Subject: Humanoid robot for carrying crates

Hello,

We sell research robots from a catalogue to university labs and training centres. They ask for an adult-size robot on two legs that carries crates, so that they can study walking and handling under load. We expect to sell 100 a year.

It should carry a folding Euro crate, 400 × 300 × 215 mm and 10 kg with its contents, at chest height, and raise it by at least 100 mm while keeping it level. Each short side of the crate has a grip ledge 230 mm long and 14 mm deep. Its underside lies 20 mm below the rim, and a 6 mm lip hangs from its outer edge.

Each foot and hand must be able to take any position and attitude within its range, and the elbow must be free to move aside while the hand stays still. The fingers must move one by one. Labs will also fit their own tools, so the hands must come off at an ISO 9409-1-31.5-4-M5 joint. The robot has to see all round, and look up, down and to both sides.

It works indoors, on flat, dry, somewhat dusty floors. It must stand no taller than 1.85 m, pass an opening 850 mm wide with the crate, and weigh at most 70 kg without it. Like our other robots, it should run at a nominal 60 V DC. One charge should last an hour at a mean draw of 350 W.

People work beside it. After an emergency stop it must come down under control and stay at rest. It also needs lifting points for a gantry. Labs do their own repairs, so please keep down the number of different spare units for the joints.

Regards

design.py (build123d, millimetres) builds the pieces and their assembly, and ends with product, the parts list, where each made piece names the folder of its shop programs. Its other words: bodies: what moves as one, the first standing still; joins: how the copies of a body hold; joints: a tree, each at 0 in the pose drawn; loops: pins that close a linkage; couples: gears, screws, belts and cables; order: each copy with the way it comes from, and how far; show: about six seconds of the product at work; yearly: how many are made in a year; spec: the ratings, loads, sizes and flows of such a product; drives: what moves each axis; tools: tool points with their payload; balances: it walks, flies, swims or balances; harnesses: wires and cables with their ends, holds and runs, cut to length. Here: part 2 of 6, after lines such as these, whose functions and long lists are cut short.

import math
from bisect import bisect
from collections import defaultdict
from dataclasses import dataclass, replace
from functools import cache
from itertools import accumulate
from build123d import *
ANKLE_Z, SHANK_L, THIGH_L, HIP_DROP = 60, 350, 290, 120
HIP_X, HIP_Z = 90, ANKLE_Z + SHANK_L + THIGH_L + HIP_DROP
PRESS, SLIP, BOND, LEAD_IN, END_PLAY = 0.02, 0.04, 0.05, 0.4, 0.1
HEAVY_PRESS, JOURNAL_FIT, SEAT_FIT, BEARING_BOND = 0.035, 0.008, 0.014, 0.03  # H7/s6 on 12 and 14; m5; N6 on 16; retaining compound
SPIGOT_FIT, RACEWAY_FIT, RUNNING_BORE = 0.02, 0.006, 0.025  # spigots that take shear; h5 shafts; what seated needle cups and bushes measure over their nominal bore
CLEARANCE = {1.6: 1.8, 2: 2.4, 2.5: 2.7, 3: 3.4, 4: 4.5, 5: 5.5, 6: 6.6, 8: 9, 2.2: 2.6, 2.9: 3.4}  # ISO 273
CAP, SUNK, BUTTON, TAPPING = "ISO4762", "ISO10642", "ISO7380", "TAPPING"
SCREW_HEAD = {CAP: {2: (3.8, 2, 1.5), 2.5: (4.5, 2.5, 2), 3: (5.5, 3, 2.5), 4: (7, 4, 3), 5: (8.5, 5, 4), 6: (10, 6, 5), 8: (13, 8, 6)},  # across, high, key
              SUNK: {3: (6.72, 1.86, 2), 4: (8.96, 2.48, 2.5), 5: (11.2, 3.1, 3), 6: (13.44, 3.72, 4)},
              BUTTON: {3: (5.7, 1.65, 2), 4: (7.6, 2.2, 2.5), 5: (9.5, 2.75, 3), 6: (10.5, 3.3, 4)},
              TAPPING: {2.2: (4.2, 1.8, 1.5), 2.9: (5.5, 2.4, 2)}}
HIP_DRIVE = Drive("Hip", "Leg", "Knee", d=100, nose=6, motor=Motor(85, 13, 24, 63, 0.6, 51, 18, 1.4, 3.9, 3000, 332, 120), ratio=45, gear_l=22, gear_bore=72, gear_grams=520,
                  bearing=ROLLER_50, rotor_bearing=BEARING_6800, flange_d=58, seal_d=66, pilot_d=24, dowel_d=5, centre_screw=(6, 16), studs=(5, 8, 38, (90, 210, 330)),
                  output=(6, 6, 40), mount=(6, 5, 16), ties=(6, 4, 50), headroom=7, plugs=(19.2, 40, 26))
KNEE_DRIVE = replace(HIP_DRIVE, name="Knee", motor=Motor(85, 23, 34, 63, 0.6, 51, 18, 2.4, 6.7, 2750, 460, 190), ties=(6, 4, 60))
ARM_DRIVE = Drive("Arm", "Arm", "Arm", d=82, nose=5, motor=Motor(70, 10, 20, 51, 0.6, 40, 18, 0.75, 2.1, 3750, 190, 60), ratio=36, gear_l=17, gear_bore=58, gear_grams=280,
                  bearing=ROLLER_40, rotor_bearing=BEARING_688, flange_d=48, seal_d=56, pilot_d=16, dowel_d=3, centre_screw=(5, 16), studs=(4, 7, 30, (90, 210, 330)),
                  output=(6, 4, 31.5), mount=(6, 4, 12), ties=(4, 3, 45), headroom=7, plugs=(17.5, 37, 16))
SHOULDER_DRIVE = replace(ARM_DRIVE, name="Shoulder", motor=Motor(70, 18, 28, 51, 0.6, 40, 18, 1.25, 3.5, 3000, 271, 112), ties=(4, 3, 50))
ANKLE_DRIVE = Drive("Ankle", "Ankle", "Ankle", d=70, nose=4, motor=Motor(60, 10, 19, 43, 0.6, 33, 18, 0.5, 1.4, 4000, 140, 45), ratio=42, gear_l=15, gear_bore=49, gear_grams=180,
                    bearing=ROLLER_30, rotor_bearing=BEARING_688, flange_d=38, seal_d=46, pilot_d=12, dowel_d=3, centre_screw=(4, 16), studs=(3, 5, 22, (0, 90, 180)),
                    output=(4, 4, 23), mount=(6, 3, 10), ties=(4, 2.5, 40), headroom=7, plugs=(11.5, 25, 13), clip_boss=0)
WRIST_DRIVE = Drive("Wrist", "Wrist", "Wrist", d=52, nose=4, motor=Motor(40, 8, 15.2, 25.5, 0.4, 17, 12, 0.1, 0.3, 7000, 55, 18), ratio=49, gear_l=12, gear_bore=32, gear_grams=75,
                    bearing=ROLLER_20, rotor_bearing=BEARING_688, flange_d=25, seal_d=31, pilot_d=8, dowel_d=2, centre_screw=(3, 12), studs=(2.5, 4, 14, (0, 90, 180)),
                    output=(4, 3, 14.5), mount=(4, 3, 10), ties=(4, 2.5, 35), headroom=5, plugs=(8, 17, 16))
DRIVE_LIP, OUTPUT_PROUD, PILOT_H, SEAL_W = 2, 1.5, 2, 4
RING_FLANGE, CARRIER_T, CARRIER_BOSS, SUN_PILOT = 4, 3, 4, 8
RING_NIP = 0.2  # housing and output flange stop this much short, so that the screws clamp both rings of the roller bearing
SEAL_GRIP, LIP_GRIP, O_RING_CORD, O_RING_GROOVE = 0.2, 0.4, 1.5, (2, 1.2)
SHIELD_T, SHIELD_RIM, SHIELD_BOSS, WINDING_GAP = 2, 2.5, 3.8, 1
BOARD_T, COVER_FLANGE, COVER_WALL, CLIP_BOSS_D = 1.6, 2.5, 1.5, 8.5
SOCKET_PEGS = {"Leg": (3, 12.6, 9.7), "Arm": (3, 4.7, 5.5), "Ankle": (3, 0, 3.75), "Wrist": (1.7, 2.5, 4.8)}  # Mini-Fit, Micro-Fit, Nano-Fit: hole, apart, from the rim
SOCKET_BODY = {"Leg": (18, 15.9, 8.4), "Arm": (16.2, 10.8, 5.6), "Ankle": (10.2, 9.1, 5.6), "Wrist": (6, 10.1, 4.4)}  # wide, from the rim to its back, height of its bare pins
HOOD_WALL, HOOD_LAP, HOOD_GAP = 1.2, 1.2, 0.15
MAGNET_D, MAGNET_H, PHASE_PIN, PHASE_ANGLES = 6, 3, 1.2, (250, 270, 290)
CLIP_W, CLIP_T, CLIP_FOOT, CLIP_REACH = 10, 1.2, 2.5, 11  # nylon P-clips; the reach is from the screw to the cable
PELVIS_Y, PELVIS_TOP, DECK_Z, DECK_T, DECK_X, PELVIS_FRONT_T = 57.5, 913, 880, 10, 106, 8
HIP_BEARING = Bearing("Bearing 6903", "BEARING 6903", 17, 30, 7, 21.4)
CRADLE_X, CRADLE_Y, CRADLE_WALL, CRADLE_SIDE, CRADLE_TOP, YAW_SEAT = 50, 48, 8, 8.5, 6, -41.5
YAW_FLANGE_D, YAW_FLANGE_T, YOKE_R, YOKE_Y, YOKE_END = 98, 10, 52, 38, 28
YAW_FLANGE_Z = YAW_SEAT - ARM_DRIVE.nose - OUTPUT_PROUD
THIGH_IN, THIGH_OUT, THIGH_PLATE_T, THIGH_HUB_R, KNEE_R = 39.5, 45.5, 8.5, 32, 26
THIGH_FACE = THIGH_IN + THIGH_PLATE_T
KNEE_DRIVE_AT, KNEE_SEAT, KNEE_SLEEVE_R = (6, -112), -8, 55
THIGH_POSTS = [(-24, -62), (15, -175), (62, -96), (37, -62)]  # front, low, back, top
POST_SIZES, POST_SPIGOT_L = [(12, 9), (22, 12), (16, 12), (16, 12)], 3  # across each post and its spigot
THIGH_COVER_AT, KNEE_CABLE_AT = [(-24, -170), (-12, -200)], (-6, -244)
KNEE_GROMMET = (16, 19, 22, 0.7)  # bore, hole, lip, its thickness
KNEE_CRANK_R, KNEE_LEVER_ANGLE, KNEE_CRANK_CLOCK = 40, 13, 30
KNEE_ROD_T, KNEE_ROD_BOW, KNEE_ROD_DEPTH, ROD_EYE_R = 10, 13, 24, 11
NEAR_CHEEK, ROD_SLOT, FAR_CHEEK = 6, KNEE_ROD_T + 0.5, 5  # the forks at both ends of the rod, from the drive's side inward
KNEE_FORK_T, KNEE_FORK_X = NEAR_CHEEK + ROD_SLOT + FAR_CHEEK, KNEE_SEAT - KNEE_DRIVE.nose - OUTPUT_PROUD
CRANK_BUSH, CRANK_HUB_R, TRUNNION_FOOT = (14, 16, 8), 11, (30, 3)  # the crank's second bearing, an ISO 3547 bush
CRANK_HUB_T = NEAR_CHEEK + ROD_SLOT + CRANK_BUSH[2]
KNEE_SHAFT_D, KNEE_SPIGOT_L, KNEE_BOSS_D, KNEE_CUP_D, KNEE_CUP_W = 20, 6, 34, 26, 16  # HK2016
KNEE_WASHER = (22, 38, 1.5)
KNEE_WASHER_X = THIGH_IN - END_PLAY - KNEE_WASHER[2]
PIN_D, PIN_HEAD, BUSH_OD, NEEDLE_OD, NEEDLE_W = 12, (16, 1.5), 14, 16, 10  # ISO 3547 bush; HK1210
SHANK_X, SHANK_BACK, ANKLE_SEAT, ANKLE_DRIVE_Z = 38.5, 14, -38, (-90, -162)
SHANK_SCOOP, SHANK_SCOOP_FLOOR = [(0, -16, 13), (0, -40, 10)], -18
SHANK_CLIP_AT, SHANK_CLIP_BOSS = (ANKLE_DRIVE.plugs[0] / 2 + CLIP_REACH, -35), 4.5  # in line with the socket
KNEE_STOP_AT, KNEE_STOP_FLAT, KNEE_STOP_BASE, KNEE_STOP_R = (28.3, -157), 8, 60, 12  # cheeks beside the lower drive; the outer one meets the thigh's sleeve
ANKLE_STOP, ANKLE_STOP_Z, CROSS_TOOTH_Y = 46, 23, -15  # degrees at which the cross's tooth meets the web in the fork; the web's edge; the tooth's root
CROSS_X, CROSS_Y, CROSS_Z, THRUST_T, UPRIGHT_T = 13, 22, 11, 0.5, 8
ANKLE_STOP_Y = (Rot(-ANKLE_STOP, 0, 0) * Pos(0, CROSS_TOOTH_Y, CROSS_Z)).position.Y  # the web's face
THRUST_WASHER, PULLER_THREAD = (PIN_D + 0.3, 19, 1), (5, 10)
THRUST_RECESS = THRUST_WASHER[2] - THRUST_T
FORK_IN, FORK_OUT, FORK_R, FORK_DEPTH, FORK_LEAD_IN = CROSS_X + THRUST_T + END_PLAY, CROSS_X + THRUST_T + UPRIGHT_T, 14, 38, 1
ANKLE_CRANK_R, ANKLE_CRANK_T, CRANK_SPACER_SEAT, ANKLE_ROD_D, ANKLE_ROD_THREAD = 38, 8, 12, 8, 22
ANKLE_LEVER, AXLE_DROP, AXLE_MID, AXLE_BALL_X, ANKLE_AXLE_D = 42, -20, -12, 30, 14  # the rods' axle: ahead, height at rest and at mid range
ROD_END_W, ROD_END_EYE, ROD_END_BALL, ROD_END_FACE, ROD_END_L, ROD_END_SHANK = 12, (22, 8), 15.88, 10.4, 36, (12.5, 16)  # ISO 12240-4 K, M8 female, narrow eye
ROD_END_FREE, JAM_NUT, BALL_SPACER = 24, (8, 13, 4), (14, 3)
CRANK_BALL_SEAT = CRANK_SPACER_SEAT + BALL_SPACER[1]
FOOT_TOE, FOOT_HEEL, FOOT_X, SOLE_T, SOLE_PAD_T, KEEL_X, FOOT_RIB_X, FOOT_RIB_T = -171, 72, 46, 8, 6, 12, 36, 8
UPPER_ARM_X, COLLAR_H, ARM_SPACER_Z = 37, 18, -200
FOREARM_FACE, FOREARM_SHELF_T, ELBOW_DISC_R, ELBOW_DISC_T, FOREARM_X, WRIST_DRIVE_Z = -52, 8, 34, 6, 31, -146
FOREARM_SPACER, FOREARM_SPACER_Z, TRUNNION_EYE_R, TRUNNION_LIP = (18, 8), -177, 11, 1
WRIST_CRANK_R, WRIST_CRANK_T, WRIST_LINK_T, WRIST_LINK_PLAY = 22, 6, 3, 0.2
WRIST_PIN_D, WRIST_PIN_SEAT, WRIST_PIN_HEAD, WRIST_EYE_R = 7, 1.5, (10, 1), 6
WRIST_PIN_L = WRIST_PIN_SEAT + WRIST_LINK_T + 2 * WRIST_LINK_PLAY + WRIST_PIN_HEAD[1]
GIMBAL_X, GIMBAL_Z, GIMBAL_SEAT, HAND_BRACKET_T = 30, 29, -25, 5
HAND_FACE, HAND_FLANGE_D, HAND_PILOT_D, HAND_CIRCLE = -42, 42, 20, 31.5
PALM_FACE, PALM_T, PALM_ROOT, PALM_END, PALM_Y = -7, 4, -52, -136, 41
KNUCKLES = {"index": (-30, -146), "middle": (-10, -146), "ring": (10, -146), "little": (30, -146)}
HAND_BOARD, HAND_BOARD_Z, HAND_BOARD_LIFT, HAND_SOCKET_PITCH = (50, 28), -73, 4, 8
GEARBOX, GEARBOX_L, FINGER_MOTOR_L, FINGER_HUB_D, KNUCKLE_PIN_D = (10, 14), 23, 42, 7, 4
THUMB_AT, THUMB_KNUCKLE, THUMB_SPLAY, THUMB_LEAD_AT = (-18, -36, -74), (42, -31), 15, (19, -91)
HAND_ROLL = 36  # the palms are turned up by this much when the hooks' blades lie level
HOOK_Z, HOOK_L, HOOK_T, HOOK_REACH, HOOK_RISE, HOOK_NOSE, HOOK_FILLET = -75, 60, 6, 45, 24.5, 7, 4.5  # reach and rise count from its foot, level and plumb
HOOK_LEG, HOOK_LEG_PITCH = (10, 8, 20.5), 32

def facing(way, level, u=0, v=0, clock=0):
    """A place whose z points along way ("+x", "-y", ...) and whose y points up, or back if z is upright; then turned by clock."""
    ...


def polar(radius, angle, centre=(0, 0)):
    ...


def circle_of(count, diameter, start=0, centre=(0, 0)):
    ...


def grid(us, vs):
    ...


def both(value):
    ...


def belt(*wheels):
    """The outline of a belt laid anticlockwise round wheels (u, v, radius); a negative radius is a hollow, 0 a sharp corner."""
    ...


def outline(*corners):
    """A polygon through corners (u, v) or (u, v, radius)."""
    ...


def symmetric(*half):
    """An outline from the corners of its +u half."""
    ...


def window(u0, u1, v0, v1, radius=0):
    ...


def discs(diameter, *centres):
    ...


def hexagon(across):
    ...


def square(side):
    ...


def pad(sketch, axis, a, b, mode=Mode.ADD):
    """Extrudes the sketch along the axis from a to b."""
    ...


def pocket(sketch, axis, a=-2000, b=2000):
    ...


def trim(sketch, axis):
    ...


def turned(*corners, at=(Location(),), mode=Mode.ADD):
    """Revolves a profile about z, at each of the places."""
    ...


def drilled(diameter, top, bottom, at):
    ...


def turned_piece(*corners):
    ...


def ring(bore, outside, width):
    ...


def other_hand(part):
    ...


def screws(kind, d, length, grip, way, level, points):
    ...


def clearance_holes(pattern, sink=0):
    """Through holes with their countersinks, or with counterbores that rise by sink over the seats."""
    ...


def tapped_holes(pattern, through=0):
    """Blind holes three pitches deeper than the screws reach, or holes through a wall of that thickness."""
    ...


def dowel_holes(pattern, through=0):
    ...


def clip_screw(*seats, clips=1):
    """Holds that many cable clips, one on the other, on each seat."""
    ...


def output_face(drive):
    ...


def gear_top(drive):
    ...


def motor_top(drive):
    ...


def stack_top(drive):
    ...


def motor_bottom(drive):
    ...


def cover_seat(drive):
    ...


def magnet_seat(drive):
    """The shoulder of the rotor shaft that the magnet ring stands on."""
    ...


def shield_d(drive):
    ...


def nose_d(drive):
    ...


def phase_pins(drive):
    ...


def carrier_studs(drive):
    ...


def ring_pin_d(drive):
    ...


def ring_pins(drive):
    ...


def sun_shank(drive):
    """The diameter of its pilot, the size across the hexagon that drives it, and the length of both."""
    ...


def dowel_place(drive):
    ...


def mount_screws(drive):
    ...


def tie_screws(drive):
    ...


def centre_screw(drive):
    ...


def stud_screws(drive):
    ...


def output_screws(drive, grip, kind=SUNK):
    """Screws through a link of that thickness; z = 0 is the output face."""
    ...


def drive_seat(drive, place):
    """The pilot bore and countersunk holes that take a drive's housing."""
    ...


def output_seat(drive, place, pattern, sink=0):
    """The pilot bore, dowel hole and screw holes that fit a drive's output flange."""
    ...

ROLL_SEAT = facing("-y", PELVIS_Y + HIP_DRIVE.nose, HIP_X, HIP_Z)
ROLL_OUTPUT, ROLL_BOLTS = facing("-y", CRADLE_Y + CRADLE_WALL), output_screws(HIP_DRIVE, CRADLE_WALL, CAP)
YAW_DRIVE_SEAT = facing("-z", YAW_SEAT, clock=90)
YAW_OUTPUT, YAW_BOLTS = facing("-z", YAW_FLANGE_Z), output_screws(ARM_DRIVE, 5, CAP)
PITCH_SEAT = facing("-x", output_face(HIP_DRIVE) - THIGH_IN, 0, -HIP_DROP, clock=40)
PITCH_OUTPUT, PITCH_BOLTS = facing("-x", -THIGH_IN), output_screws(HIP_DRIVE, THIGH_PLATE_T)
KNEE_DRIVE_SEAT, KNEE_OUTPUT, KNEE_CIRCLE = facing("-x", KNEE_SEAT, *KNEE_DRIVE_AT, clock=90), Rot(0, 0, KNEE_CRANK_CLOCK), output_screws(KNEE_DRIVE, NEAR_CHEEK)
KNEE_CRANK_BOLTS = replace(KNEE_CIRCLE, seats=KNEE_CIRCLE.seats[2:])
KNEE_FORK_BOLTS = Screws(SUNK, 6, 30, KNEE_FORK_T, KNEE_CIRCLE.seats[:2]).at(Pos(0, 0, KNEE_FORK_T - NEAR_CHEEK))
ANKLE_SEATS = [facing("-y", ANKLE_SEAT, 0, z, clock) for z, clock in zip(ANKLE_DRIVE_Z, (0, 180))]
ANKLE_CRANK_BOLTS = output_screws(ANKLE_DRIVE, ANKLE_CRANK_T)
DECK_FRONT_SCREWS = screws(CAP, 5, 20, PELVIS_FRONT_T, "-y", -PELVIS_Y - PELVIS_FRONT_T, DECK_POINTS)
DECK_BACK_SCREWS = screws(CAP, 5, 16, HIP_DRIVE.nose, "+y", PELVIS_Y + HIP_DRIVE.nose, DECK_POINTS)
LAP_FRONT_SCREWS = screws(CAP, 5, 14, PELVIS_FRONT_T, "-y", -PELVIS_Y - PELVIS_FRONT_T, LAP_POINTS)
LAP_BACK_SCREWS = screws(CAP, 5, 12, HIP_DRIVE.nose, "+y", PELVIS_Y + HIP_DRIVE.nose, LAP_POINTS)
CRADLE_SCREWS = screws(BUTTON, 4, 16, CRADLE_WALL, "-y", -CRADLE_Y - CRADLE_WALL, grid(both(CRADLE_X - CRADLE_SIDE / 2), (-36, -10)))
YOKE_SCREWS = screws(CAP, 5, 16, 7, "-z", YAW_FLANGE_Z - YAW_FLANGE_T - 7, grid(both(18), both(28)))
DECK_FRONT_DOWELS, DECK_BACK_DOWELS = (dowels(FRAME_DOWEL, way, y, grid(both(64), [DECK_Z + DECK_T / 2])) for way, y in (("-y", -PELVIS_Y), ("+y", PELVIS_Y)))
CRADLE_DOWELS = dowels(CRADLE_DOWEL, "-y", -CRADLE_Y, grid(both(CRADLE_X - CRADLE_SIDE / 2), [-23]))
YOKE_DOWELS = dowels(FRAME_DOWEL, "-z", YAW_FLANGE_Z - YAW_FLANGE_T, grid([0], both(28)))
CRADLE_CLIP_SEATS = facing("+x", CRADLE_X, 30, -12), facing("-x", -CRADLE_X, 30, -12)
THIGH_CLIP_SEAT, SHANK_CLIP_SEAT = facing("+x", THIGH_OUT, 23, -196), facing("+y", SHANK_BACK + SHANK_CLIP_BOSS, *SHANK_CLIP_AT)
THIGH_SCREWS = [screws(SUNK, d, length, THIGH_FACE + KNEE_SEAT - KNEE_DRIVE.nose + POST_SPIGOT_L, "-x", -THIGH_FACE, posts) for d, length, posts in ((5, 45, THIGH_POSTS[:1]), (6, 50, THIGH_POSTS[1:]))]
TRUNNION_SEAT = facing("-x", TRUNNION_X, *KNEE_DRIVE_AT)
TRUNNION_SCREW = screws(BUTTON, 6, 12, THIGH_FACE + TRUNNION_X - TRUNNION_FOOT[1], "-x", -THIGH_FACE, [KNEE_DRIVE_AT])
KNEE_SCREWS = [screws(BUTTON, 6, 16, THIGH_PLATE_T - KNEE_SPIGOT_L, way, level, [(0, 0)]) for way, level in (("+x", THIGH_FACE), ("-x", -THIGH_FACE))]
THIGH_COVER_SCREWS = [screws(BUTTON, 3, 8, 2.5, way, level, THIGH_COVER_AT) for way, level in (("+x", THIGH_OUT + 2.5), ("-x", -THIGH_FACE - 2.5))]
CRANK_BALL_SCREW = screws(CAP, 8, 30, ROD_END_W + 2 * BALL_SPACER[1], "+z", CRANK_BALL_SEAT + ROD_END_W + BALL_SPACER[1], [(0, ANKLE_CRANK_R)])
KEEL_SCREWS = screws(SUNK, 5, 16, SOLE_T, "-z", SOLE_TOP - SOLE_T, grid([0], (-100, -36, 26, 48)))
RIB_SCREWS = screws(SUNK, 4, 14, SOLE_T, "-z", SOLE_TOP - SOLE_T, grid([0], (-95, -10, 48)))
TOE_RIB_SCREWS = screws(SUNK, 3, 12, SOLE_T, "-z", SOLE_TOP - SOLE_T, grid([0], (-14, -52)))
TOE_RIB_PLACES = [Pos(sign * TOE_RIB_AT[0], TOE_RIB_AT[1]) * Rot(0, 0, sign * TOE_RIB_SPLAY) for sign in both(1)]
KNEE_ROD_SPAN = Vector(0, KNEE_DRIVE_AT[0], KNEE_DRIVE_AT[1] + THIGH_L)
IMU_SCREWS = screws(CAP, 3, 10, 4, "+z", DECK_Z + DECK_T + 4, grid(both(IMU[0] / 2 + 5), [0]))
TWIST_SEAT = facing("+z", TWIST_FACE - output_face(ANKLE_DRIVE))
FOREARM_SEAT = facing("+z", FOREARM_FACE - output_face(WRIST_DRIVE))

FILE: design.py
WRIST_PITCH_SEAT, WRIST_CRANK_BOLTS = facing("+x", FOREARM_X, 0, WRIST_DRIVE_Z, clock=-90), output_screws(WRIST_DRIVE, WRIST_CRANK_T)
WRIST_LINK_X = FOREARM_X + output_face(WRIST_DRIVE) + WRIST_CRANK_T
WRIST_PIN_SCREW = screws(CAP, 3, 10, WRIST_PIN_L, "+z", WRIST_PIN_L - WRIST_PIN_SEAT, [(0, 0)])
WRIST_ROLL_SEAT = facing("-y", GIMBAL_SEAT)
HAND_OUTPUT, HAND_BOLTS = facing("-y", GIMBAL_SEAT - output_face(WRIST_DRIVE)), output_screws(WRIST_DRIVE, HAND_BRACKET_T, BUTTON)
FLANGE_SCREWS = screws(SUNK, 4, 10, HAND_BRACKET_T, "+z", HAND_FACE + HAND_BRACKET_T, circle_of(4, HAND_CIRCLE))
FINGER_PLACES = {name: Pos(0, y, z) * Rot(0, 0, -90) for name, (y, z) in KNUCKLES.items()}
THUMB_PLACE = Plane(THUMB_AT, x_dir=(0, 0, -1), z_dir=(0, 1, 0)).location
THUMB_MOTOR = Pos(THUMB_KNUCKLE[0], 0, THUMB_KNUCKLE[1]) * Rot(0, THUMB_SPLAY - 90, 0) * Rot(0, 0, 90)
MOTOR_SCREWS = screws(CAP, 2, 8, PALM_T, "-y", -GEARBOX[1] / 2 - PALM_T, grid([0], (13.5, 19.5)))
HAND_COVER_SCREWS = screws(TAPPING, 2.2, 9.5, PALM_T, "-x", PALM_FACE - PALM_T, grid(both(36.5), [-95]))
PALM_PAD_SCREWS = screws(TAPPING, 2.2, 9.5, PALM_T, "+x", PALM_FACE, [(-12, -100), (20, -100)])
HOOK_PLACE = facing("-x", PALM_FACE - PALM_T, 0, HOOK_Z, clock=90)
HOOK_SCREWS = screws(SUNK, 4, 12, PALM_T, "-z", -PALM_T, grid(both(HOOK_LEG_PITCH / 2), [0]))
HOOK_SEAT = (HOOK_PLACE * Rot(90 - HAND_ROLL, 0, 0) * Pos(0, HOOK_REACH - HOOK_T / 2, HOOK_RISE)).position  # the top of its nose
HAND_BOARD_POINTS = grid(both(HAND_BOARD[0] / 2 - 3.5), [HAND_BOARD_Z + 6])
HAND_BOARD_SCREWS = screws(CAP, 2, 6, BOARD_T, "+x", PALM_FACE + HAND_BOARD_LIFT + BOARD_T, HAND_BOARD_POINTS)


def side_screws(drive, d, x, points):
    """Through the side plates of an arm link, from outside."""
    return [screws(SUNK, d, 4 + 2 * d, drive.nose, way, sign * (x + drive.nose), points) for way, sign in (("+x", 1), ("-x", -1))]


def collar_clip_seats(drive, seat):
    """On the back of a twist drive's collar; each arm uses one of the two."""
    return [facing("+y", drive.d / 2 + 2.5, x, seat.position.Z - 7) for x in (20, -20)]


ARM_COLLAR_SCREWS = side_screws(ARM_DRIVE, 4, UPPER_ARM_X, grid(both(30), [TWIST_SEAT.position.Z - 7]))
ARM_SPACER_SCREWS = side_screws(ARM_DRIVE, 4, UPPER_ARM_X, grid(both(11), [ARM_SPACER_Z]))
FOREARM_SPACER_SCREWS = side_screws(WRIST_DRIVE, 3, FOREARM_X, grid(both(5), [FOREARM_SPACER_Z]))
FOREARM_COLLAR_SCREWS = side_screws(WRIST_DRIVE, 3, FOREARM_X, grid(both(22), [FOREARM_SEAT.position.Z - 7]))


# ======== Standard parts
def make_screw(kind, d, length):
    head, high, key = SCREW_HEAD[kind][d]
    top = 0 if kind == SUNK else high
    crown = {SUNK: [(d, -high), (head, 0)], CAP: [(d, 0), (head, 0), (head, high)]}.get(kind, [(d, 0), (head, 0), (head, 0.3 * high), (0.55 * head, high)])
    with BuildPart() as screw:
        turned((0, -length), (d, -length), *crown, (0, top))
        pocket(hexagon(key), "z", top - 0.55 * high, top)
    return screw.part


def make_pin(d, length):
    return turned_piece((0, 0), (d, 0), (d, length), (0, length))


def make_hexagon(d, across, high):
    with BuildPart() as nut:
        pad(hexagon(across), "z", 0, high)
        pocket(discs(d), "z")
    return nut.part


def make_cable_clip(d):
    """The screw stands at the origin, and the cable runs along x."""
    loop = (CLIP_REACH, CLIP_T + d / 2)
    with BuildPart() as clip:
        pad(symmetric((CLIP_W / 2, -CLIP_W / 2, 4.5), (CLIP_W / 2, CLIP_REACH)), "z", 0, CLIP_FOOT)
        pad(discs(d + 2 * CLIP_T, loop), "x", *both(CLIP_W / 2))
        pocket(discs(d, loop), "x")
        pocket(window(-CLIP_W, CLIP_REACH, CLIP_T, CLIP_FOOT - CLIP_T), "x")
        pocket(discs(CLEARANCE[4]), "z")
    return clip.part


def make_inner_ring(bearing):
    return turned_piece((bearing.bore, 0, 0.3), (bearing.split - 0.2, 0), (bearing.split - 0.2, bearing.width), (bearing.bore, bearing.width, 0.3))


def make_outer_ring(bearing):
    return turned_piece((bearing.split, 0), (bearing.outside, 0, 0.3), (bearing.outside, bearing.width, 0.3), (bearing.split, bearing.width))


def make_roller_inner_ring(bearing):
    """The row of crossed rollers is one ridge on this ring"""
    land, h, middle, edge = bearing.split - 0.5, 0.707 * bearing.roller, bearing.width / 2, 0.05 * bearing.width
    return turned_piece((bearing.bore, 0, edge), (land, 0), (land, middle - h), (bearing.split, middle - h), (bearing.split + 2 * h, middle), (bearing.split, middle + h), (land, middle + h),
                        (land, bearing.width), (bearing.bore, bearing.width, edge))


def make_roller_outer_ring(bearing):
    """The V is the rollers' track; the groove outside is the seam of the split ring."""
    land, h, middle, edge, seam = bearing.split + 0.5, 0.707 * bearing.roller, bearing.width / 2, 0.05 * bearing.width, 0.02 * bearing.width
    return turned_piece((land, 0), (bearing.outside, 0, edge), (bearing.outside, middle - seam), (bearing.outside - 0.8, middle - seam), (bearing.outside - 0.8, middle + seam),
                        (bearing.outside, middle + seam), (bearing.outside, bearing.width, edge), (land, bearing.width), (land, middle + h), (land + 2 * h, middle), (land, middle - h))


# ======== Joint drives
def gear_housing(drive):
    back, nose = motor_top(drive) + RING_FLANGE + RING_NIP, nose_d(drive) - SLIP
    with BuildPart() as housing:
        turned((drive.seal_d, drive.nose, LEAD_IN), (nose, drive.nose, LEAD_IN), (nose, 0), (drive.d, 0, LEAD_IN), (drive.d, back), (drive.bearing.outside, back, LEAD_IN),
               (drive.bearing.outside, -DRIVE_LIP), (drive.seal_d, -DRIVE_LIP))
        tapped_holes(mount_screws(drive))
        tapped_holes(tie_screws(drive))
        pocket(ring_pins(drive), "z", back, back + ring_pin_d(drive) + 1)
    return housing.part


def motor_housing(drive):
    top, bottom, seat, shoulder = motor_top(drive), cover_seat(drive), drive.motor.outside + BOND, drive.motor.outside - 2
    with BuildPart() as housing:
        turned((drive.d, top), (drive.d, bottom), (shield_d(drive), bottom), (shield_d(drive), motor_bottom(drive) + SHIELD_T), (seat, motor_bottom(drive) + SHIELD_T),
               (seat, stack_top(drive)), (shoulder, stack_top(drive)), (shoulder, top - SHIELD_T), (shield_d(drive), top - SHIELD_T), (shield_d(drive), top))
        clearance_holes(tie_screws(drive))
    return housing.part


def shield_profile(drive):
    """From the inner face's edge to the mouth of the bearing's seat."""
    bearing, boss = drive.rotor_bearing, -SHIELD_T - SHIELD_BOSS
    return [(shield_d(drive) - SLIP, -SHIELD_T), (bearing.outside + 5, -SHIELD_T), (bearing.outside + 5, boss), (bearing.outside + BEARING_BOND, boss, LEAD_IN)]


def front_shield(drive):
    """Keeps the gears' grease from the motor. Its shoulder locates the rotor, and its rim pilots the ring gear."""
    bearing, d = drive.rotor_bearing, shield_d(drive)
    shoulder = bearing.width - SHIELD_T - SHIELD_BOSS
    return turned_piece((d - 3, 0), (d - 3, SHIELD_RIM), (d - SLIP, SHIELD_RIM, LEAD_IN), *shield_profile(drive),
                        (bearing.outside + BEARING_BOND, shoulder), (bearing.outside - 3, shoulder), (bearing.outside - 3, 0))


def back_shield(drive):
    """The O-ring on its rim presses it onto its seat and the board against the cover, whatever the board's thickness. The bearing is bonded where the shaft puts it."""
    d = shield_d(drive)
    lip, top, floor = d - 2 * O_RING_GROOVE[0], SHIELD_RIM - 0.4, SHIELD_RIM - O_RING_GROOVE[1]
    with BuildPart() as shield:
        turned((lip - 1.2, 0), (lip - 1.2, top), (lip, top), (lip, floor), (d - SLIP, floor), *shield_profile(drive), (drive.rotor_bearing.outside + BEARING_BOND, 0))
        pocket(discs(3.2, *phase_pins(drive)), "z")
    return shield.part


def make_o_ring(drive):
    with BuildPart() as cord:
        Torus((shield_d(drive) - O_RING_CORD) / 2, O_RING_CORD / 2)
    return cord.part


def rotor_shaft(drive):
    """The sun's shank slides in and is bonded, so that it doesn't swell the front journal."""
    journal, barrel, (pilot, flats, deep) = drive.rotor_bearing.bore + JOURNAL_FIT, drive.motor.bore - BOND, sun_shank(drive)
    top, bottom, inset = motor_top(drive), motor_bottom(drive), SHIELD_T + SHIELD_BOSS
    with BuildPart() as shaft:
        turned((0, top - deep - 2), (flats, top - deep - 2), (flats, top - SUN_PILOT), (pilot, top - SUN_PILOT), (pilot, top), (journal, top, LEAD_IN), (journal, top - inset), (journal + 2, top - inset),
               (journal + 2, top - inset - 0.5), (barrel, top - inset - 0.5, LEAD_IN), (barrel, magnet_seat(drive)), (drive.motor.bore + 2, magnet_seat(drive)),
               (drive.motor.bore + 2, bottom + inset + 0.5), (journal + 2, bottom + inset + 0.5), (journal + 2, bottom + inset), (journal, bottom + inset), (journal, bottom, 0.3),
               (MAGNET_D + 0.1, bottom), (MAGNET_D + 0.1, bottom + MAGNET_H), (0, bottom + MAGNET_H))
        pocket(hexagon(flats + BEARING_BOND), "z", top - deep - 0.5, top - SUN_PILOT)
        if barrel > 30:
            pocket(discs(round(barrel / 4) - 1, *circle_of(6, round(0.63 * barrel))), "z")
    return shaft.part


def output_flange(drive):
    """Four screws pull it toward the planet carrier, with the bearing's inner ring between them; the carrier's studs take the torque."""
    face, back, pilot, spigot = output_face(drive), gear_top(drive) + RING_NIP, drive.pilot_d - SLIP, drive.bearing.bore - BEARING_BOND
    boss, floor = 2 * drive.centre_screw[0] + 0.2, gear_top(drive) + CARRIER_BOSS + 0.7
    with BuildPart() as flange:
        turned((0, face + PILOT_H), (pilot, face + PILOT_H, LEAD_IN), (pilot, face), (drive.flange_d, face, LEAD_IN), (drive.flange_d, -DRIVE_LIP, LEAD_IN), (spigot, -DRIVE_LIP),
               (spigot, back, LEAD_IN), (boss, back), (boss, floor), (0, floor))
        clearance_holes(centre_screw(drive), sink=20)
        clearance_holes(stud_screws(drive), sink=20)
        tapped_holes(replace(output_screws(drive, 4), length=4 + 1.75 * drive.output[1]).at(Pos(0, 0, face)))
        drilled(drive.dowel_d, face + 0.1, face - drive.dowel_d - 1, [dowel_place(drive)])
        pocket(discs(drive.studs[1], *carrier_studs(drive)), "z", back, floor)
    return flange.part


def dome_d(drive):
    return math.floor((drive.d + shield_d(drive)) / 2 - SCREW_HEAD[CAP][drive.ties[1]][0] - 0.5)


def plug_notch(drive, grow=0):
    _, wide, deep = drive.plugs
    return window(*both(wide / 2 + grow), shield_d(drive) / 2 - deep - grow, drive.d, 2.5 + grow)


def drive_cover(drive):
    """Its flange holds the board's rim; z = 0 is the board's top."""
    dome = dome_d(drive)
    inside, top = dome - 2 * COVER_WALL, -drive.headroom - COVER_WALL
    with BuildPart() as cover:
        turned((0, -drive.headroom), (inside, -drive.headroom), (inside, 0), (drive.d, 0), (drive.d, -COVER_FLANGE), (dome, -COVER_FLANGE), (dome, top, 1), (0, top))
        if drive.clip_boss:
            pad(discs(CLIP_BOSS_D), "z", top - drive.clip_boss, top)
            tapped_holes(clip_screw(facing("-z", top - drive.clip_boss)), drive.clip_boss + COVER_WALL)
        clearance_holes(tie_screws(drive).at(Pos(0, 0, -cover_seat(drive))))
        pocket(plug_notch(drive), "z")
    return cover.part


def plug_hood(drive):
    """Closes the cover's notch over the sockets' bare pins and round their bodies, and leaves their latches free. It is bedded in silicone."""
    wide, inset, pins = SOCKET_BODY[drive.frame]
    side, back, top = (drive.plugs[0] + wide) / 2 + HOOD_GAP, shield_d(drive) / 2 - inset - HOOD_GAP, -drive.headroom - COVER_WALL
    ceiling = min(-pins - 0.6, top)
    with BuildPart() as hood:
        pad(plug_notch(drive, HOOD_LAP), "z", ceiling - HOOD_WALL, top)
        pad(plug_notch(drive, -HOOD_GAP), "z", top, -2 * HOOD_GAP)
        trim(discs(dome_d(drive)), "z")
        pocket(window(-side, side, back, drive.d) + discs(CLIP_BOSS_D + 2 * HOOD_GAP), "z")
        pocket(window(*both(drive.d), 0, back - HOOD_WALL), "z", -drive.headroom, 0)
        pocket(plug_notch(drive, -HOOD_GAP - HOOD_WALL) & window(*both(side - HOOD_WALL), 0, back + 1), "z", -pins - 0.6, 0)
        pad(window(*both((drive.plugs[0] - wide) / 2 - HOOD_GAP), back - HOOD_WALL, back + 3), "z", ceiling - HOOD_WALL, -2 * HOOD_GAP)  # between the sockets
    return hood.part


def socket_pegs(drive):
    _, apart, inset = SOCKET_PEGS[drive.frame]
    return grid(sorted({x + off for x in both(drive.plugs[0] / 2) for off in both(apart / 2)}), [shield_d(drive) / 2 - inset])


def driver_board(drive):
    with BuildPart() as board:
        pad(discs(shield_d(drive) - 0.4), "z", 0, BOARD_T)
        pocket(discs(PHASE_PIN + 0.2, *phase_pins(drive)), "z")
        pocket(discs(SOCKET_PEGS[drive.frame][0], *socket_pegs(drive)), "z")
    return board.part


def make_stator(drive):
    """Laminations, potted end windings, and three phase pins that reach through the board."""
    motor, top = drive.motor, stack_top(drive)
    tall, bottom, outer, inner = (motor.length - motor.stack) / 2, top - motor.stack, motor.outside - 3.6, motor.gap_d + 2.6
    with BuildPart() as stator:
        turned((motor.gap_d, top), (inner, top), (inner, top + tall), (outer, top + tall), (outer, top), (motor.outside, top), (motor.outside, bottom), (outer, bottom),
               (outer, bottom - tall), (inner, bottom - tall), (inner, bottom), (motor.gap_d, bottom))
        with Locations((0, 0, top + tall)):
            with PolarLocations((outer + inner) / 4, motor.slots):
                Box((outer - inner) / 2 + 2, 1, 1.5 * tall, mode=Mode.SUBTRACT)  # between the coils
        pad(discs(PHASE_PIN, *phase_pins(drive)), "z", cover_seat(drive) - 1, bottom - tall)
    return stator.part


def make_magnet_ring(drive):
    return ring(drive.motor.bore, drive.motor.gap_d - 2 * drive.motor.gap, drive.motor.stack)


def gear_sizes(drive):
    """Sun and planet diameters of the two like stages, and the width of the first; teeth are left out"""
    sun = drive.gear_bore / (math.sqrt(drive.ratio) - 1)
    return sun, (drive.gear_bore - sun) / 2, round(0.38 * (drive.gear_l - 7))


def make_ring_gear(drive):
    back, groove = motor_top(drive), shield_d(drive)
    with BuildPart() as gear:
        turned((drive.gear_bore, gear_top(drive)), (drive.bearing.outside - SLIP, gear_top(drive), LEAD_IN), (drive.bearing.outside - SLIP, back + RING_FLANGE), (drive.d, back + RING_FLANGE),
               (drive.d, back), (groove, back), (groove, back + SHIELD_RIM + 0.2), (groove - 4, back + SHIELD_RIM + 0.2), (groove - 4, back), (drive.gear_bore, back))
        pad(ring_pins(drive), "z", back + RING_FLANGE, back + RING_FLANGE + ring_pin_d(drive))  # they take the torque
        clearance_holes(tie_screws(drive))
    return gear.part


def make_planet_carrier(drive):
    """Both stages' planets and carriers, with the tapped studs and boss that take the output flange."""
    sun, planet, first = gear_sizes(drive)
    top, low, planets = gear_top(drive), motor_top(drive) + 0.5, circle_of(3, sun + planet, 90)
    with BuildPart() as carrier:
        pad(discs(drive.bearing.split - 2), "z", top - 0.5, top)
        pad(discs(drive.gear_bore - 3), "z", top - CARRIER_T, top - 0.5)
        pad(discs(planet - 0.6, *planets), "z", low + first + 3, top - CARRIER_T - 0.5)
        pad(discs(sun - 0.6), "z", low + first + 2.5, top - CARRIER_T - 2)
        pad(discs(drive.gear_bore - 6), "z", low + first + 0.5, low + first + 2.5)
        pad(discs(planet - 0.6, *planets), "z", low, low + first)
        pad(discs(round(planet / 3), *planets), "z", low + first, top - CARRIER_T)
        pad(discs(2 * drive.centre_screw[0]), "z", top, top + CARRIER_BOSS)
        pad(discs(drive.studs[1], *carrier_studs(drive)), "z", top, top + CARRIER_BOSS)
        pocket(discs(drive.studs[0], *carrier_studs(drive)), "z", top - CARRIER_T, top + CARRIER_BOSS)
        pocket(discs(drive.centre_screw[0]), "z", top - CARRIER_T, top + CARRIER_BOSS)
    return carrier.part


def make_sun_gear(drive):
    (sun, _, first), (pilot, flats, length), low = gear_sizes(drive), sun_shank(drive), motor_top(drive)
    with BuildPart() as gear:
        pad(discs(sun), "z", low, low + first + 0.5)
        pad(discs(pilot - BEARING_BOND), "z", low - SUN_PILOT + 1, low)
        pad(hexagon(flats), "z", low - length, low)
    return gear.part


def make_leg_gear_housing():
    return gear_housing(HIP_DRIVE)


def make_arm_gear_housing():
    return gear_housing(ARM_DRIVE)


def make_ankle_gear_housing():
    return gear_housing(ANKLE_DRIVE)


def make_wrist_gear_housing():
    return gear_housing(WRIST_DRIVE)


def make_hip_motor_housing():
    return motor_housing(HIP_DRIVE)


def make_knee_motor_housing():
    return motor_housing(KNEE_DRIVE)


def make_arm_motor_housing():
    return motor_housing(ARM_DRIVE)


def make_shoulder_motor_housing():
    return motor_housing(SHOULDER_DRIVE)


def make_ankle_motor_housing():
    return motor_housing(ANKLE_DRIVE)


def make_wrist_motor_housing():
    return motor_housing(WRIST_DRIVE)


def make_leg_front_shield():
    return front_shield(HIP_DRIVE)


def make_arm_front_shield():
    return front_shield(ARM_DRIVE)


def make_ankle_front_shield():
    return front_shield(ANKLE_DRIVE)


def make_wrist_front_shield():
    return front_shield(WRIST_DRIVE)


def make_leg_back_shield():
    return back_shield(HIP_DRIVE)


def make_arm_back_shield():
    return back_shield(ARM_DRIVE)


def make_ankle_back_shield():
    return back_shield(ANKLE_DRIVE)


def make_wrist_back_shield():
    return back_shield(WRIST_DRIVE)


def make_hip_rotor_shaft():
    return rotor_shaft(HIP_DRIVE)


def make_knee_rotor_shaft():
    return rotor_shaft(KNEE_DRIVE)


def make_arm_rotor_shaft():
    return rotor_shaft(ARM_DRIVE)


def make_shoulder_rotor_shaft():
    return rotor_shaft(SHOULDER_DRIVE)


def make_ankle_rotor_shaft():
    return rotor_shaft(ANKLE_DRIVE)


def make_wrist_rotor_shaft():
    return rotor_shaft(WRIST_DRIVE)


def make_leg_output_flange():
    return output_flange(HIP_DRIVE)


def make_arm_output_flange():
    return output_flange(ARM_DRIVE)


def make_ankle_output_flange():
    return output_flange(ANKLE_DRIVE)


def make_wrist_output_flange():
    return output_flange(WRIST_DRIVE)


def make_leg_drive_cover():
    return drive_cover(HIP_DRIVE)


def make_leg_plug_hood():
    return plug_hood(HIP_DRIVE)


def make_arm_drive_cover():
    return drive_cover(ARM_DRIVE)


def make_arm_plug_hood():
    return plug_hood(ARM_DRIVE)


def make_ankle_drive_cover():
    return drive_cover(ANKLE_DRIVE)


def make_ankle_plug_hood():
    return plug_hood(ANKLE_DRIVE)


def make_wrist_drive_cover():
    return drive_cover(WRIST_DRIVE)


def make_wrist_plug_hood():
    return plug_hood(WRIST_DRIVE)


def make_leg_driver_board():
    return driver_board(HIP_DRIVE)


def make_arm_driver_board():
    return driver_board(ARM_DRIVE)


def make_ankle_driver_board():
    return driver_board(ANKLE_DRIVE)


def make_wrist_driver_board():
    return driver_board(WRIST_DRIVE)


def make_lip_seal(drive):
    shaft, seat = drive.flange_d - LIP_GRIP, drive.seal_d + SEAL_GRIP
    return turned_piece((seat, 0), (seat, SEAL_W), (shaft + 1.6, SEAL_W), (shaft, 1), (shaft, 0.4), (shaft + 1.4, 0.4), (shaft + 2.8, SEAL_W - 1), (seat - 2, SEAL_W - 1), (seat - 2, 0))

# ======== Pelvis
def make_pelvis_deck():
    with BuildPart() as deck:
        pad(window(*both(DECK_X), *both(PELVIS_Y)), "z", DECK_Z, DECK_Z + DECK_T)
        for x0, x1 in ((-92, -36), (36, 92)):
            pocket(window(x0, x1, *both(PELVIS_Y - 19), 10), "z")
        tapped_holes(DECK_FRONT_SCREWS)
        tapped_holes(DECK_BACK_SCREWS)
        tapped_holes(IMU_SCREWS, DECK_T)
        dowel_holes(DECK_FRONT_DOWELS)
        dowel_holes(DECK_BACK_DOWELS)
    return deck.part


def make_pelvis_back_plate():
    with BuildPart() as plate:
        pad(belt((HIP_X, HIP_Z, YOKE_R), (DECK_X + 20, DECK_Z + 4, -20), (DECK_X - 8, PELVIS_TOP - 8, 8), (8 - DECK_X, PELVIS_TOP - 8, 8), (-DECK_X - 20, DECK_Z + 4, -20),
                 (-HIP_X, HIP_Z, YOKE_R), (-28, HIP_Z + 34, -9), (28, HIP_Z + 34, -9)), "y", PELVIS_Y, PELVIS_Y + HIP_DRIVE.nose)
        for shift in (0, -2 * HIP_X):
            drive_seat(HIP_DRIVE, Pos(shift, 0, 0) * ROLL_SEAT)
        clearance_holes(DECK_BACK_SCREWS)
        clearance_holes(LAP_BACK_SCREWS)
        dowel_holes(DECK_BACK_DOWELS)
    return plate.part


def make_pelvis_front_plate():
    """Dowels line its seats up with the roll drives; the bearings are bonded in, which takes up what error is left."""
    face, hips = -PELVIS_Y - PELVIS_FRONT_T, grid(both(HIP_X), [HIP_Z])
    with BuildPart() as plate:
        pad(belt((HIP_X, HIP_Z, 24), (DECK_X - 8, PELVIS_TOP - 8, 8), (8 - DECK_X, PELVIS_TOP - 8, 8), (-HIP_X, HIP_Z, 24), (-36, DECK_Z - 14, -12), (36, DECK_Z - 14, -12)), "y", face, -PELVIS_Y)
        pocket(discs(HIP_BEARING.outside + BOND, *hips), "y", face, face + HIP_BEARING.width)
        pocket(discs(HIP_BEARING.outside - 4, *hips), "y")
        clearance_holes(DECK_FRONT_SCREWS)
        clearance_holes(LAP_FRONT_SCREWS)
        dowel_holes(DECK_FRONT_DOWELS, PELVIS_FRONT_T)
    return plate.part


# ======== Hip
def make_hip_cradle():
    """Turned by the roll drive; the yaw drive stands on its floor."""
    inside, floor = CRADLE_X - CRADLE_SIDE, YAW_SEAT - ARM_DRIVE.nose
    with BuildPart() as cradle:
        pad(symmetric((CRADLE_X, -CRADLE_Y), (CRADLE_X, CRADLE_Y + CRADLE_WALL, 18)), "z", floor, CRADLE_TOP)
        pad(window(*both(28), CRADLE_Y, CRADLE_Y + CRADLE_WALL), "z", CRADLE_TOP, 26)
        pocket(symmetric((inside, -CRADLE_Y - 9), (inside, CRADLE_Y, 16)), "z", YAW_SEAT, CRADLE_TOP)
        drive_seat(ARM_DRIVE, YAW_DRIVE_SEAT)
        output_seat(HIP_DRIVE, ROLL_OUTPUT, ROLL_BOLTS)
        tapped_holes(CRADLE_SCREWS)
        tapped_holes(clip_screw(*CRADLE_CLIP_SEATS))
        dowel_holes(CRADLE_DOWELS)
    return cradle.part


def make_hip_front_plate():
    """Closes the cradle; its stub runs in the pelvis's front bearing."""
    face = -CRADLE_Y - CRADLE_WALL
    with BuildPart() as plate:
        pad(symmetric((CRADLE_X, YAW_SEAT - ARM_DRIVE.nose, 3), (CRADLE_X, 46, 28)), "y", face, -CRADLE_Y)
        pocket(symmetric((34, -38, 8), (34, 38, 16)), "y", face + 4, -CRADLE_Y)
        pad(discs(HIP_BEARING.bore + 3), "y", face - 2.5, face)
        pad(discs(HIP_BEARING.bore + JOURNAL_FIT), "y", -PELVIS_Y - PELVIS_FRONT_T, face)
        chamfer(plate.edges().sort_by(Axis.Y)[0], 0.3)
        clearance_holes(CRADLE_SCREWS)
        dowel_holes(CRADLE_DOWELS, CRADLE_WALL)
    return plate.part


def make_yaw_flange():
    bottom = YAW_FLANGE_Z - YAW_FLANGE_T
    with BuildPart() as flange:
        turned((0, YAW_FLANGE_Z), (YAW_FLANGE_D, YAW_FLANGE_Z, 1), (YAW_FLANGE_D, bottom, 1), (0, bottom))
        output_seat(ARM_DRIVE, YAW_OUTPUT, YAW_BOLTS, sink=5)
        tapped_holes(YOKE_SCREWS, YAW_FLANGE_T)
        dowel_holes(YOKE_DOWELS)
    return flange.part


@cache
def make_hip_yoke_left():
    """A saddle under the yaw flange, with the ring that holds the pitch drive."""
    top, seat = YAW_FLANGE_Z - YAW_FLANGE_T, PITCH_SEAT.position.X
    with BuildPart() as yoke:
        pad(outline((-YOKE_Y, top), (-YOKE_Y, top - 24, 1), (YOKE_Y - 2, top - 18, 1), (YOKE_Y - 2, top)), "x", seat, YOKE_END)
        pocket(discs(HIP_DRIVE.d + 1, (0, -HIP_DROP)), "x")
        pad(belt((0, -HIP_DROP, YOKE_R), (YOKE_Y - 2, top, 0), (-YOKE_Y, top, 0), (-YOKE_Y - 9, 40 - HIP_DROP, -9)), "x", seat - HIP_DRIVE.nose, seat)
        drive_seat(HIP_DRIVE, PITCH_SEAT)
        clearance_holes(YOKE_SCREWS, sink=20)
        dowel_holes(YOKE_DOWELS)
    return yoke.part


def make_hip_yoke_right():
    return other_hand(make_hip_yoke_left())


# ======== Thigh
@cache
def make_thigh_plate_left():
    """The inner side of the thigh, from the pitch drive's output to the knee. It bears both the crank and the knee shaft, so that most of the rod's force closes within it;
    the spigots of its posts take the rest, and the drive's torque: 2 kN a post at the peak."""
    web, knee = KNEE_SEAT - KNEE_DRIVE.nose, (0, -THIGH_L)
    with BuildPart() as plate:
        pad(belt((0, 0, THIGH_HUB_R), (-10, KNEE_DRIVE_AT[1] - 20, 32), (*knee, KNEE_R), (66, -205, -36), (*THIGH_POSTS[2], 9)), "x", -THIGH_FACE, -THIGH_IN)
        pocket(window(-60, 60, -THIGH_L - 40, -218) - discs(KNEE_BOSS_D, knee), "x", -THIGH_FACE, -THIGH_OUT)
        for post, (across, spigot) in zip(THIGH_POSTS, POST_SIZES):
            pad(discs(across, post), "x", -THIGH_IN, web)
            pad(discs(spigot - SPIGOT_FIT, post), "x", web, web + POST_SPIGOT_L)
        pocket(discs(KNEE_SHAFT_D, knee), "x", -THIGH_IN - KNEE_SPIGOT_L, -THIGH_IN)
        drilled(TRUNNION_FOOT[0], TRUNNION_FOOT[1], -2, [TRUNNION_SEAT])
        output_seat(HIP_DRIVE, PITCH_OUTPUT, PITCH_BOLTS)
        for pattern in (*THIGH_SCREWS, TRUNNION_SCREW, KNEE_SCREWS[1].at(Pos(0, *knee))):
            clearance_holes(pattern)
        tapped_holes(THIGH_COVER_SCREWS[1], THIGH_PLATE_T)
    return plate.part


def make_thigh_plate_right():
    return other_hand(make_thigh_plate_left())


@cache
def make_thigh_frame_left():
    """The web that carries the knee drive, a half sleeve under it, and the outer cheek of the knee."""
    web, (y, z) = KNEE_SEAT - KNEE_DRIVE.nose, KNEE_DRIVE_AT
    front_post, low_post, back_post, top_post = [(*post, across / 2) for post, (across, _) in zip(THIGH_POSTS, POST_SIZES)]
    with BuildPart() as frame:
        pad(belt((y, z, KNEE_SLEEVE_R), (-20, -202, 14), low_post), "x", web, THIGH_OUT)
        pad(belt((y, z, KNEE_SLEEVE_R), (0, -THIGH_L, KNEE_R), (57, -184, -26)), "x", THIGH_IN, THIGH_OUT)
        pocket(window(-80, 80, z - 10, 0), "x")
        pad(belt((y, z, KNEE_SLEEVE_R), back_post, top_post, front_post), "x", web, KNEE_SEAT)
        pad(discs(11, front_post[:2]) + discs(13, back_post[:2], top_post[:2]), "x", KNEE_SEAT, KNEE_SEAT + 16)
        pad(discs(KNEE_BOSS_D, (0, -THIGH_L)), "x", THIGH_OUT, THIGH_FACE)
        pocket(discs(KNEE_DRIVE.d + 1, KNEE_DRIVE_AT), "x", KNEE_SEAT, THIGH_OUT)
        pocket(belt((-24, -172, 8), (-20, -202, 9), (-5, -182, 9)), "x", web, THIGH_IN)
        pocket(discs(KNEE_SHAFT_D, (0, -THIGH_L)), "x", THIGH_IN, THIGH_IN + KNEE_SPIGOT_L)
        pocket(discs(KNEE_GROMMET[1], KNEE_CABLE_AT), "x")
        drive_seat(KNEE_DRIVE, KNEE_DRIVE_SEAT)
        for post, (_, spigot) in zip(THIGH_POSTS, POST_SIZES):
            pocket(discs(spigot, post), "x", web, web + POST_SPIGOT_L + 0.2)
        for pattern in THIGH_SCREWS:
            tapped_holes(pattern)
        clearance_holes(KNEE_SCREWS[0].at(Pos(0, 0, -THIGH_L)))
        tapped_holes(THIGH_COVER_SCREWS[0], THIGH_OUT - THIGH_IN)
        tapped_holes(clip_screw(THIGH_CLIP_SEAT), THIGH_OUT - THIGH_IN)
    return frame.part


def make_thigh_frame_right():
    return other_hand(make_thigh_frame_left())


def grommet(bore, hole, lip, thin, wall):
    return turned_piece((bore, -thin), (lip, -thin), (lip, 0), (hole, 0), (hole, wall), (lip, wall), (lip, wall + thin), (bore, wall + thin))


def make_knee_grommet():
    return grommet(*KNEE_GROMMET, THIGH_OUT - THIGH_IN)


@cache
def make_knee_crank_left():
    """A fork between two bearings: of the rod's 11 kN, the drive's roller bearing takes 3 and the bush in the far cheek 8.
    That cheek stands on a bridge behind the rod's sweep, and leaves the way to four of the bolts open; the other two run through the bridge."""
    eye, bolts = (0, KNEE_CRANK_R, ROD_EYE_R), KNEE_DRIVE.output[2] / 2
    hub = CRANK_HUB_R + 0.6
    way = bolts - hub
    with BuildPart() as crank:
        pad(belt((0, 0, KNEE_DRIVE.flange_d / 2), eye), "z", 0, KNEE_FORK_T)
        pocket(outline((-way, -40), (40, -40), (40, 60), (ROD_EYE_R + 1, 60), (ROD_EYE_R + 1, bolts + way, ROD_EYE_R), (-way, bolts + way, 8.2), (-way, hub, 8.2),
                       (hub, hub, CRANK_HUB_R), (hub, -hub, CRANK_HUB_R), (-way, -hub, 8.2)), "z", NEAR_CHEEK, KNEE_FORK_T)
        pocket(window(-ROD_EYE_R - 1.5, 40, -40, 60), "z", NEAR_CHEEK, NEAR_CHEEK + ROD_SLOT)
        pad(discs(2 * CRANK_HUB_R), "z", KNEE_FORK_T, CRANK_HUB_T)
        pocket(discs(CRANK_BUSH[1]), "z")
        pocket(discs(PIN_D, eye[:2]), "z")
        output_seat(KNEE_DRIVE, KNEE_OUTPUT, KNEE_CRANK_BOLTS)
        clearance_holes(KNEE_FORK_BOLTS.at(KNEE_OUTPUT))
    return crank.part


def make_knee_crank_right():
    return other_hand(make_knee_crank_left())


def make_knee_rod():
    """Bowed forward, so that it clears the knee shaft in a full squat."""
    length, back, front = KNEE_ROD_SPAN.length, KNEE_ROD_DEPTH / 2 - KNEE_ROD_BOW, -KNEE_ROD_DEPTH / 2 - KNEE_ROD_BOW
    with BuildPart() as rod:
        pad(belt((0, 0, ROD_EYE_R), (back + 30, KNEE_CRANK_R, -30), (0, length, ROD_EYE_R), (front + 32, KNEE_CRANK_R + 2, 32)), "x", *both(KNEE_ROD_T / 2))
        pocket(discs(BUSH_OD, (0, 0), (0, length)), "x")
    return rod.part


def wrapped_bush(bore, seat, width):
    """It is oversize until its seat closes it."""
    return ring(bore + RUNNING_BORE, seat + 2 * PRESS, width)


def journal_pin(seat_l, length):
    """A press seat under the head and an h5 journal beyond it; a puller screws into the head."""
    journal, seat, (head, high), (thread, deep) = PIN_D - RACEWAY_FIT, PIN_D + HEAVY_PRESS, PIN_HEAD, PULLER_THREAD
    return turned_piece((0, -length), (journal, -length, LEAD_IN), (journal, -seat_l), (seat, -seat_l), (seat, 0), (head, 0), (head, high, LEAD_IN),
                        (thread, high), (thread, high - deep), (0, high - deep))


def make_knee_rod_pin():
    return journal_pin(FAR_CHEEK, KNEE_FORK_T)


def make_knee_trunnion():
    """The crank's far journal. Its foot is bonded in the thigh plate where the crank puts it, and drawn down by a screw."""
    journal, foot, high, end, thread = CRANK_BUSH[0] - RACEWAY_FIT, TRUNNION_FOOT[0] - 3 * BOND, TRUNNION_FOOT[1], -CRANK_BUSH[2] - 0.2, TRUNNION_SCREW.d
    return turned_piece((thread, end), (journal, end, LEAD_IN), (journal, 0), (foot, 0), (foot, high, LEAD_IN), (thread, high))


def make_knee_shaft():
    """The raceway of both needle cups; its ends sit in the thigh's cheeks."""
    end, d = THIGH_IN + KNEE_SPIGOT_L, KNEE_SHAFT_D - RACEWAY_FIT
    with BuildPart() as shaft:
        turned((0, -end), (d, -end, LEAD_IN), (d, end, LEAD_IN), (0, end))
        for pattern in KNEE_SCREWS:
            tapped_holes(pattern.at(facing("+x", 0).inverse()))
    return shaft.part


# ======== Shank and foot
KNEE_CUP_SEATS = facing("-x", KNEE_FORK_X - NEAR_CHEEK), facing("+x", KNEE_WASHER_X)
KNEE_WASHER_SEATS = facing("-x", -KNEE_WASHER_X), facing("+x", KNEE_WASHER_X)


@cache
def make_shank_left():
    front, (upper, lower), slot = ANKLE_SEAT - ANKLE_DRIVE.nose, ANKLE_DRIVE_Z, KNEE_FORK_X - NEAR_CHEEK
    lever, crotch, tip = polar(KNEE_CRANK_R, 90 + KNEE_LEVER_ANGLE), FORK_DEPTH - SHANK_L, -SHANK_L - FORK_R
    (clip_x, clip_z), ridge = SHANK_CLIP_AT, SHANK_BACK + SHANK_CLIP_BOSS
    stop_y, stop_z = KNEE_STOP_AT
    crest = [(stop_y - KNEE_STOP_R, stop_z + z, KNEE_STOP_R) for z in both(KNEE_STOP_FLAT / 2)]
    below, above = [(SHANK_BACK + KNEE_STOP_R, stop_z + z, -KNEE_STOP_R) for z in both(KNEE_STOP_BASE / 2)]
    with BuildPart() as shank:
        pad(belt((0, 0, KNEE_R), (front + 10, upper + 40, 10), (front + 20, lower - 40, 20), (-FORK_R - 62, crotch + 8, -60), (0, -SHANK_L, FORK_R),
                 below, *crest, above, (SHANK_BACK + 12, -30, -12)), "x", *both(SHANK_X))
        trim(symmetric((SHANK_X, 60), (SHANK_X, lower - 42, 40), (FORK_OUT, crotch + 28, 80), (FORK_OUT, tip - FORK_LEAD_IN), (FORK_IN + 2 * FORK_LEAD_IN, tip - FORK_LEAD_IN),
                       (FORK_IN, tip + FORK_LEAD_IN), (FORK_IN, ANKLE_STOP_Z - SHANK_L, 5.1)), "y")
        pocket(symmetric((FORK_IN, -SHANK_L), (FORK_IN, crotch, 9)), "y", front, ANKLE_STOP_Y)
        pad(belt((0, 0, KNEE_R - 2), (*lever, ROD_EYE_R)), "x", KNEE_FORK_X - KNEE_FORK_T, KNEE_FORK_X)
        pad(belt((0, 0, KNEE_R), (0, clip_z - 4, 1), (ridge - 1, clip_z - 4, 1), (ridge + 12, -26, -12)), "x", 0, clip_x + CLIP_BOSS_D / 2)
        pocket(window(slot - ROD_SLOT, slot, -KNEE_R, 70, 5.1), "y", lever[0] - ROD_EYE_R - 1, 40)
        pocket(belt((0, upper, ANKLE_DRIVE.d / 2 + 0.5), (0, lower, ANKLE_DRIVE.d / 2 + 0.5)), "y", ANKLE_SEAT, 40)
        pocket(belt((-18, lower - 52, 12), (0, crotch + 24, 14), (18, lower - 52, 12)), "y", -14, 40)
        pocket(belt(*SHANK_SCOOP), "y", front, SHANK_SCOOP_FLOOR)
        pocket(discs(KNEE_SHAFT_D + 2), "x")
        pocket(discs(KNEE_CUP_D + 1), "x", -SHANK_X, slot)
        drilled(KNEE_CUP_D - HEAVY_PRESS, 0, -KNEE_CUP_W, KNEE_CUP_SEATS)  # R6, for a cup in aluminium
        drilled(KNEE_WASHER[1] + 0.2, 2, 0, KNEE_WASHER_SEATS)
        pocket(discs(PIN_D, lever, (0, -SHANK_L)), "x")
        for seat in ANKLE_SEATS:
            drive_seat(ANKLE_DRIVE, seat)
        tapped_holes(clip_screw(SHANK_CLIP_SEAT))
    return shank.part


def make_shank_right():
    return other_hand(make_shank_left())


def make_ankle_crank():
    boss = BALL_SPACER[0] + 3
    with BuildPart() as crank:
        pad(belt((0, 0, 18), (0, ANKLE_CRANK_R, boss / 2 + 0.5)), "z", 0, ANKLE_CRANK_T)
        pad(discs(boss, (0, ANKLE_CRANK_R)), "z", ANKLE_CRANK_T, CRANK_SPACER_SEAT + 0.6)
        pocket(discs(BALL_SPACER[0] + 0.1, (0, ANKLE_CRANK_R)), "z", CRANK_SPACER_SEAT, CRANK_BALL_SEAT)
        output_seat(ANKLE_DRIVE, Location(), ANKLE_CRANK_BOLTS)
        tapped_holes(CRANK_BALL_SCREW, CRANK_SPACER_SEAT)
    return crank.part


def make_ball_spacer():
    """Spreads the ball's face onto the crank or under the screw's head, and leaves the eye room to tilt."""
    (d, high), bore = BALL_SPACER, ANKLE_ROD_D + 0.1
    return turned_piece((bore, 0), (d, 0), (d, 1), (ROD_END_FACE, high), (bore, high))


def ankle_rod(drive_z):
    """From the upper ball's centre downward; threaded M8 at both ends."""
    top, bottom = -ROD_END_FREE, ROD_END_FREE - SHANK_L + AXLE_MID - drive_z
    return turned_piece((0, top), (ANKLE_ROD_D, top, 0.5), (ANKLE_ROD_D, bottom, 0.5), (0, bottom))


def make_long_ankle_rod():
    return ankle_rod(ANKLE_DRIVE_Z[0])


def make_short_ankle_rod():
    return ankle_rod(ANKLE_DRIVE_Z[1])


def make_rod_end_body():
    (across, wide), (shank, tapped) = ROD_END_EYE, ROD_END_SHANK
    with BuildPart() as eye:
        pad(discs(across), "y", *both(wide / 2))
        turned((0, -ROD_END_L), (shank, -ROD_END_L), (shank, -across / 2 - 4), (wide - 1, 2 - across / 2), (0, 2 - across / 2))
        pad(hexagon(shank + 1.5), "z", -ROD_END_L, 5 - ROD_END_L)
        pocket(discs(ANKLE_ROD_D), "z", -ROD_END_L, tapped - ROD_END_L)
        Sphere(ROD_END_BALL / 2 + 0.05, rotation=(90, 0, 0), mode=Mode.SUBTRACT)
    return eye.part


def make_rod_end_ball():
    with BuildPart() as ball:
        Sphere(ROD_END_BALL / 2)
        pad(square(2 * ROD_END_BALL), "z", *both(ROD_END_W / 2), Mode.INTERSECT)
        pocket(discs(ANKLE_ROD_D), "z")
    return ball.part


def make_ankle_cross():
    seats, tip = [seat for seat, _ in cross_seats()], 1 - CROSS_Y
    top = CROSS_Z + (CROSS_TOOTH_Y - tip) / math.tan(math.radians(ANKLE_STOP))
    with BuildPart() as cross:
        pad(window(*both(CROSS_X), *both(CROSS_Z), 1), "y", *both(CROSS_Y))
        pad(outline((-CROSS_Y, 0), (0, 0), (0, CROSS_Z), (CROSS_TOOTH_Y, CROSS_Z, 6.1), (tip, top), (-CROSS_Y, top)), "x", *both(CROSS_X - 1))  # the stop's tooth
        drilled(THRUST_WASHER[1] + 0.2, 0, -THRUST_RECESS, seats)
        drilled(NEEDLE_OD - SEAT_FIT, 0, -THRUST_RECESS - NEEDLE_W, seats)
    return cross.part


def cross_seats():
    return [(facing(way, level), way[1]) for way, level in (("+x", CROSS_X), ("-x", -CROSS_X), ("+y", CROSS_Y), ("-y", -CROSS_Y))]


def make_ankle_pin():
    return journal_pin(UPRIGHT_T, UPRIGHT_T + THRUST_T + NEEDLE_W)


def sole_outline():
    return symmetric((FOOT_X, FOOT_TOE, 34), (FOOT_X, FOOT_HEEL, 16))


def sole_screws():
    return [KEEL_SCREWS, *(RIB_SCREWS.at(Pos(x, 0, 0)) for x in both(FOOT_RIB_X)), *(TOE_RIB_SCREWS.at(place) for place in TOE_RIB_PLACES)]
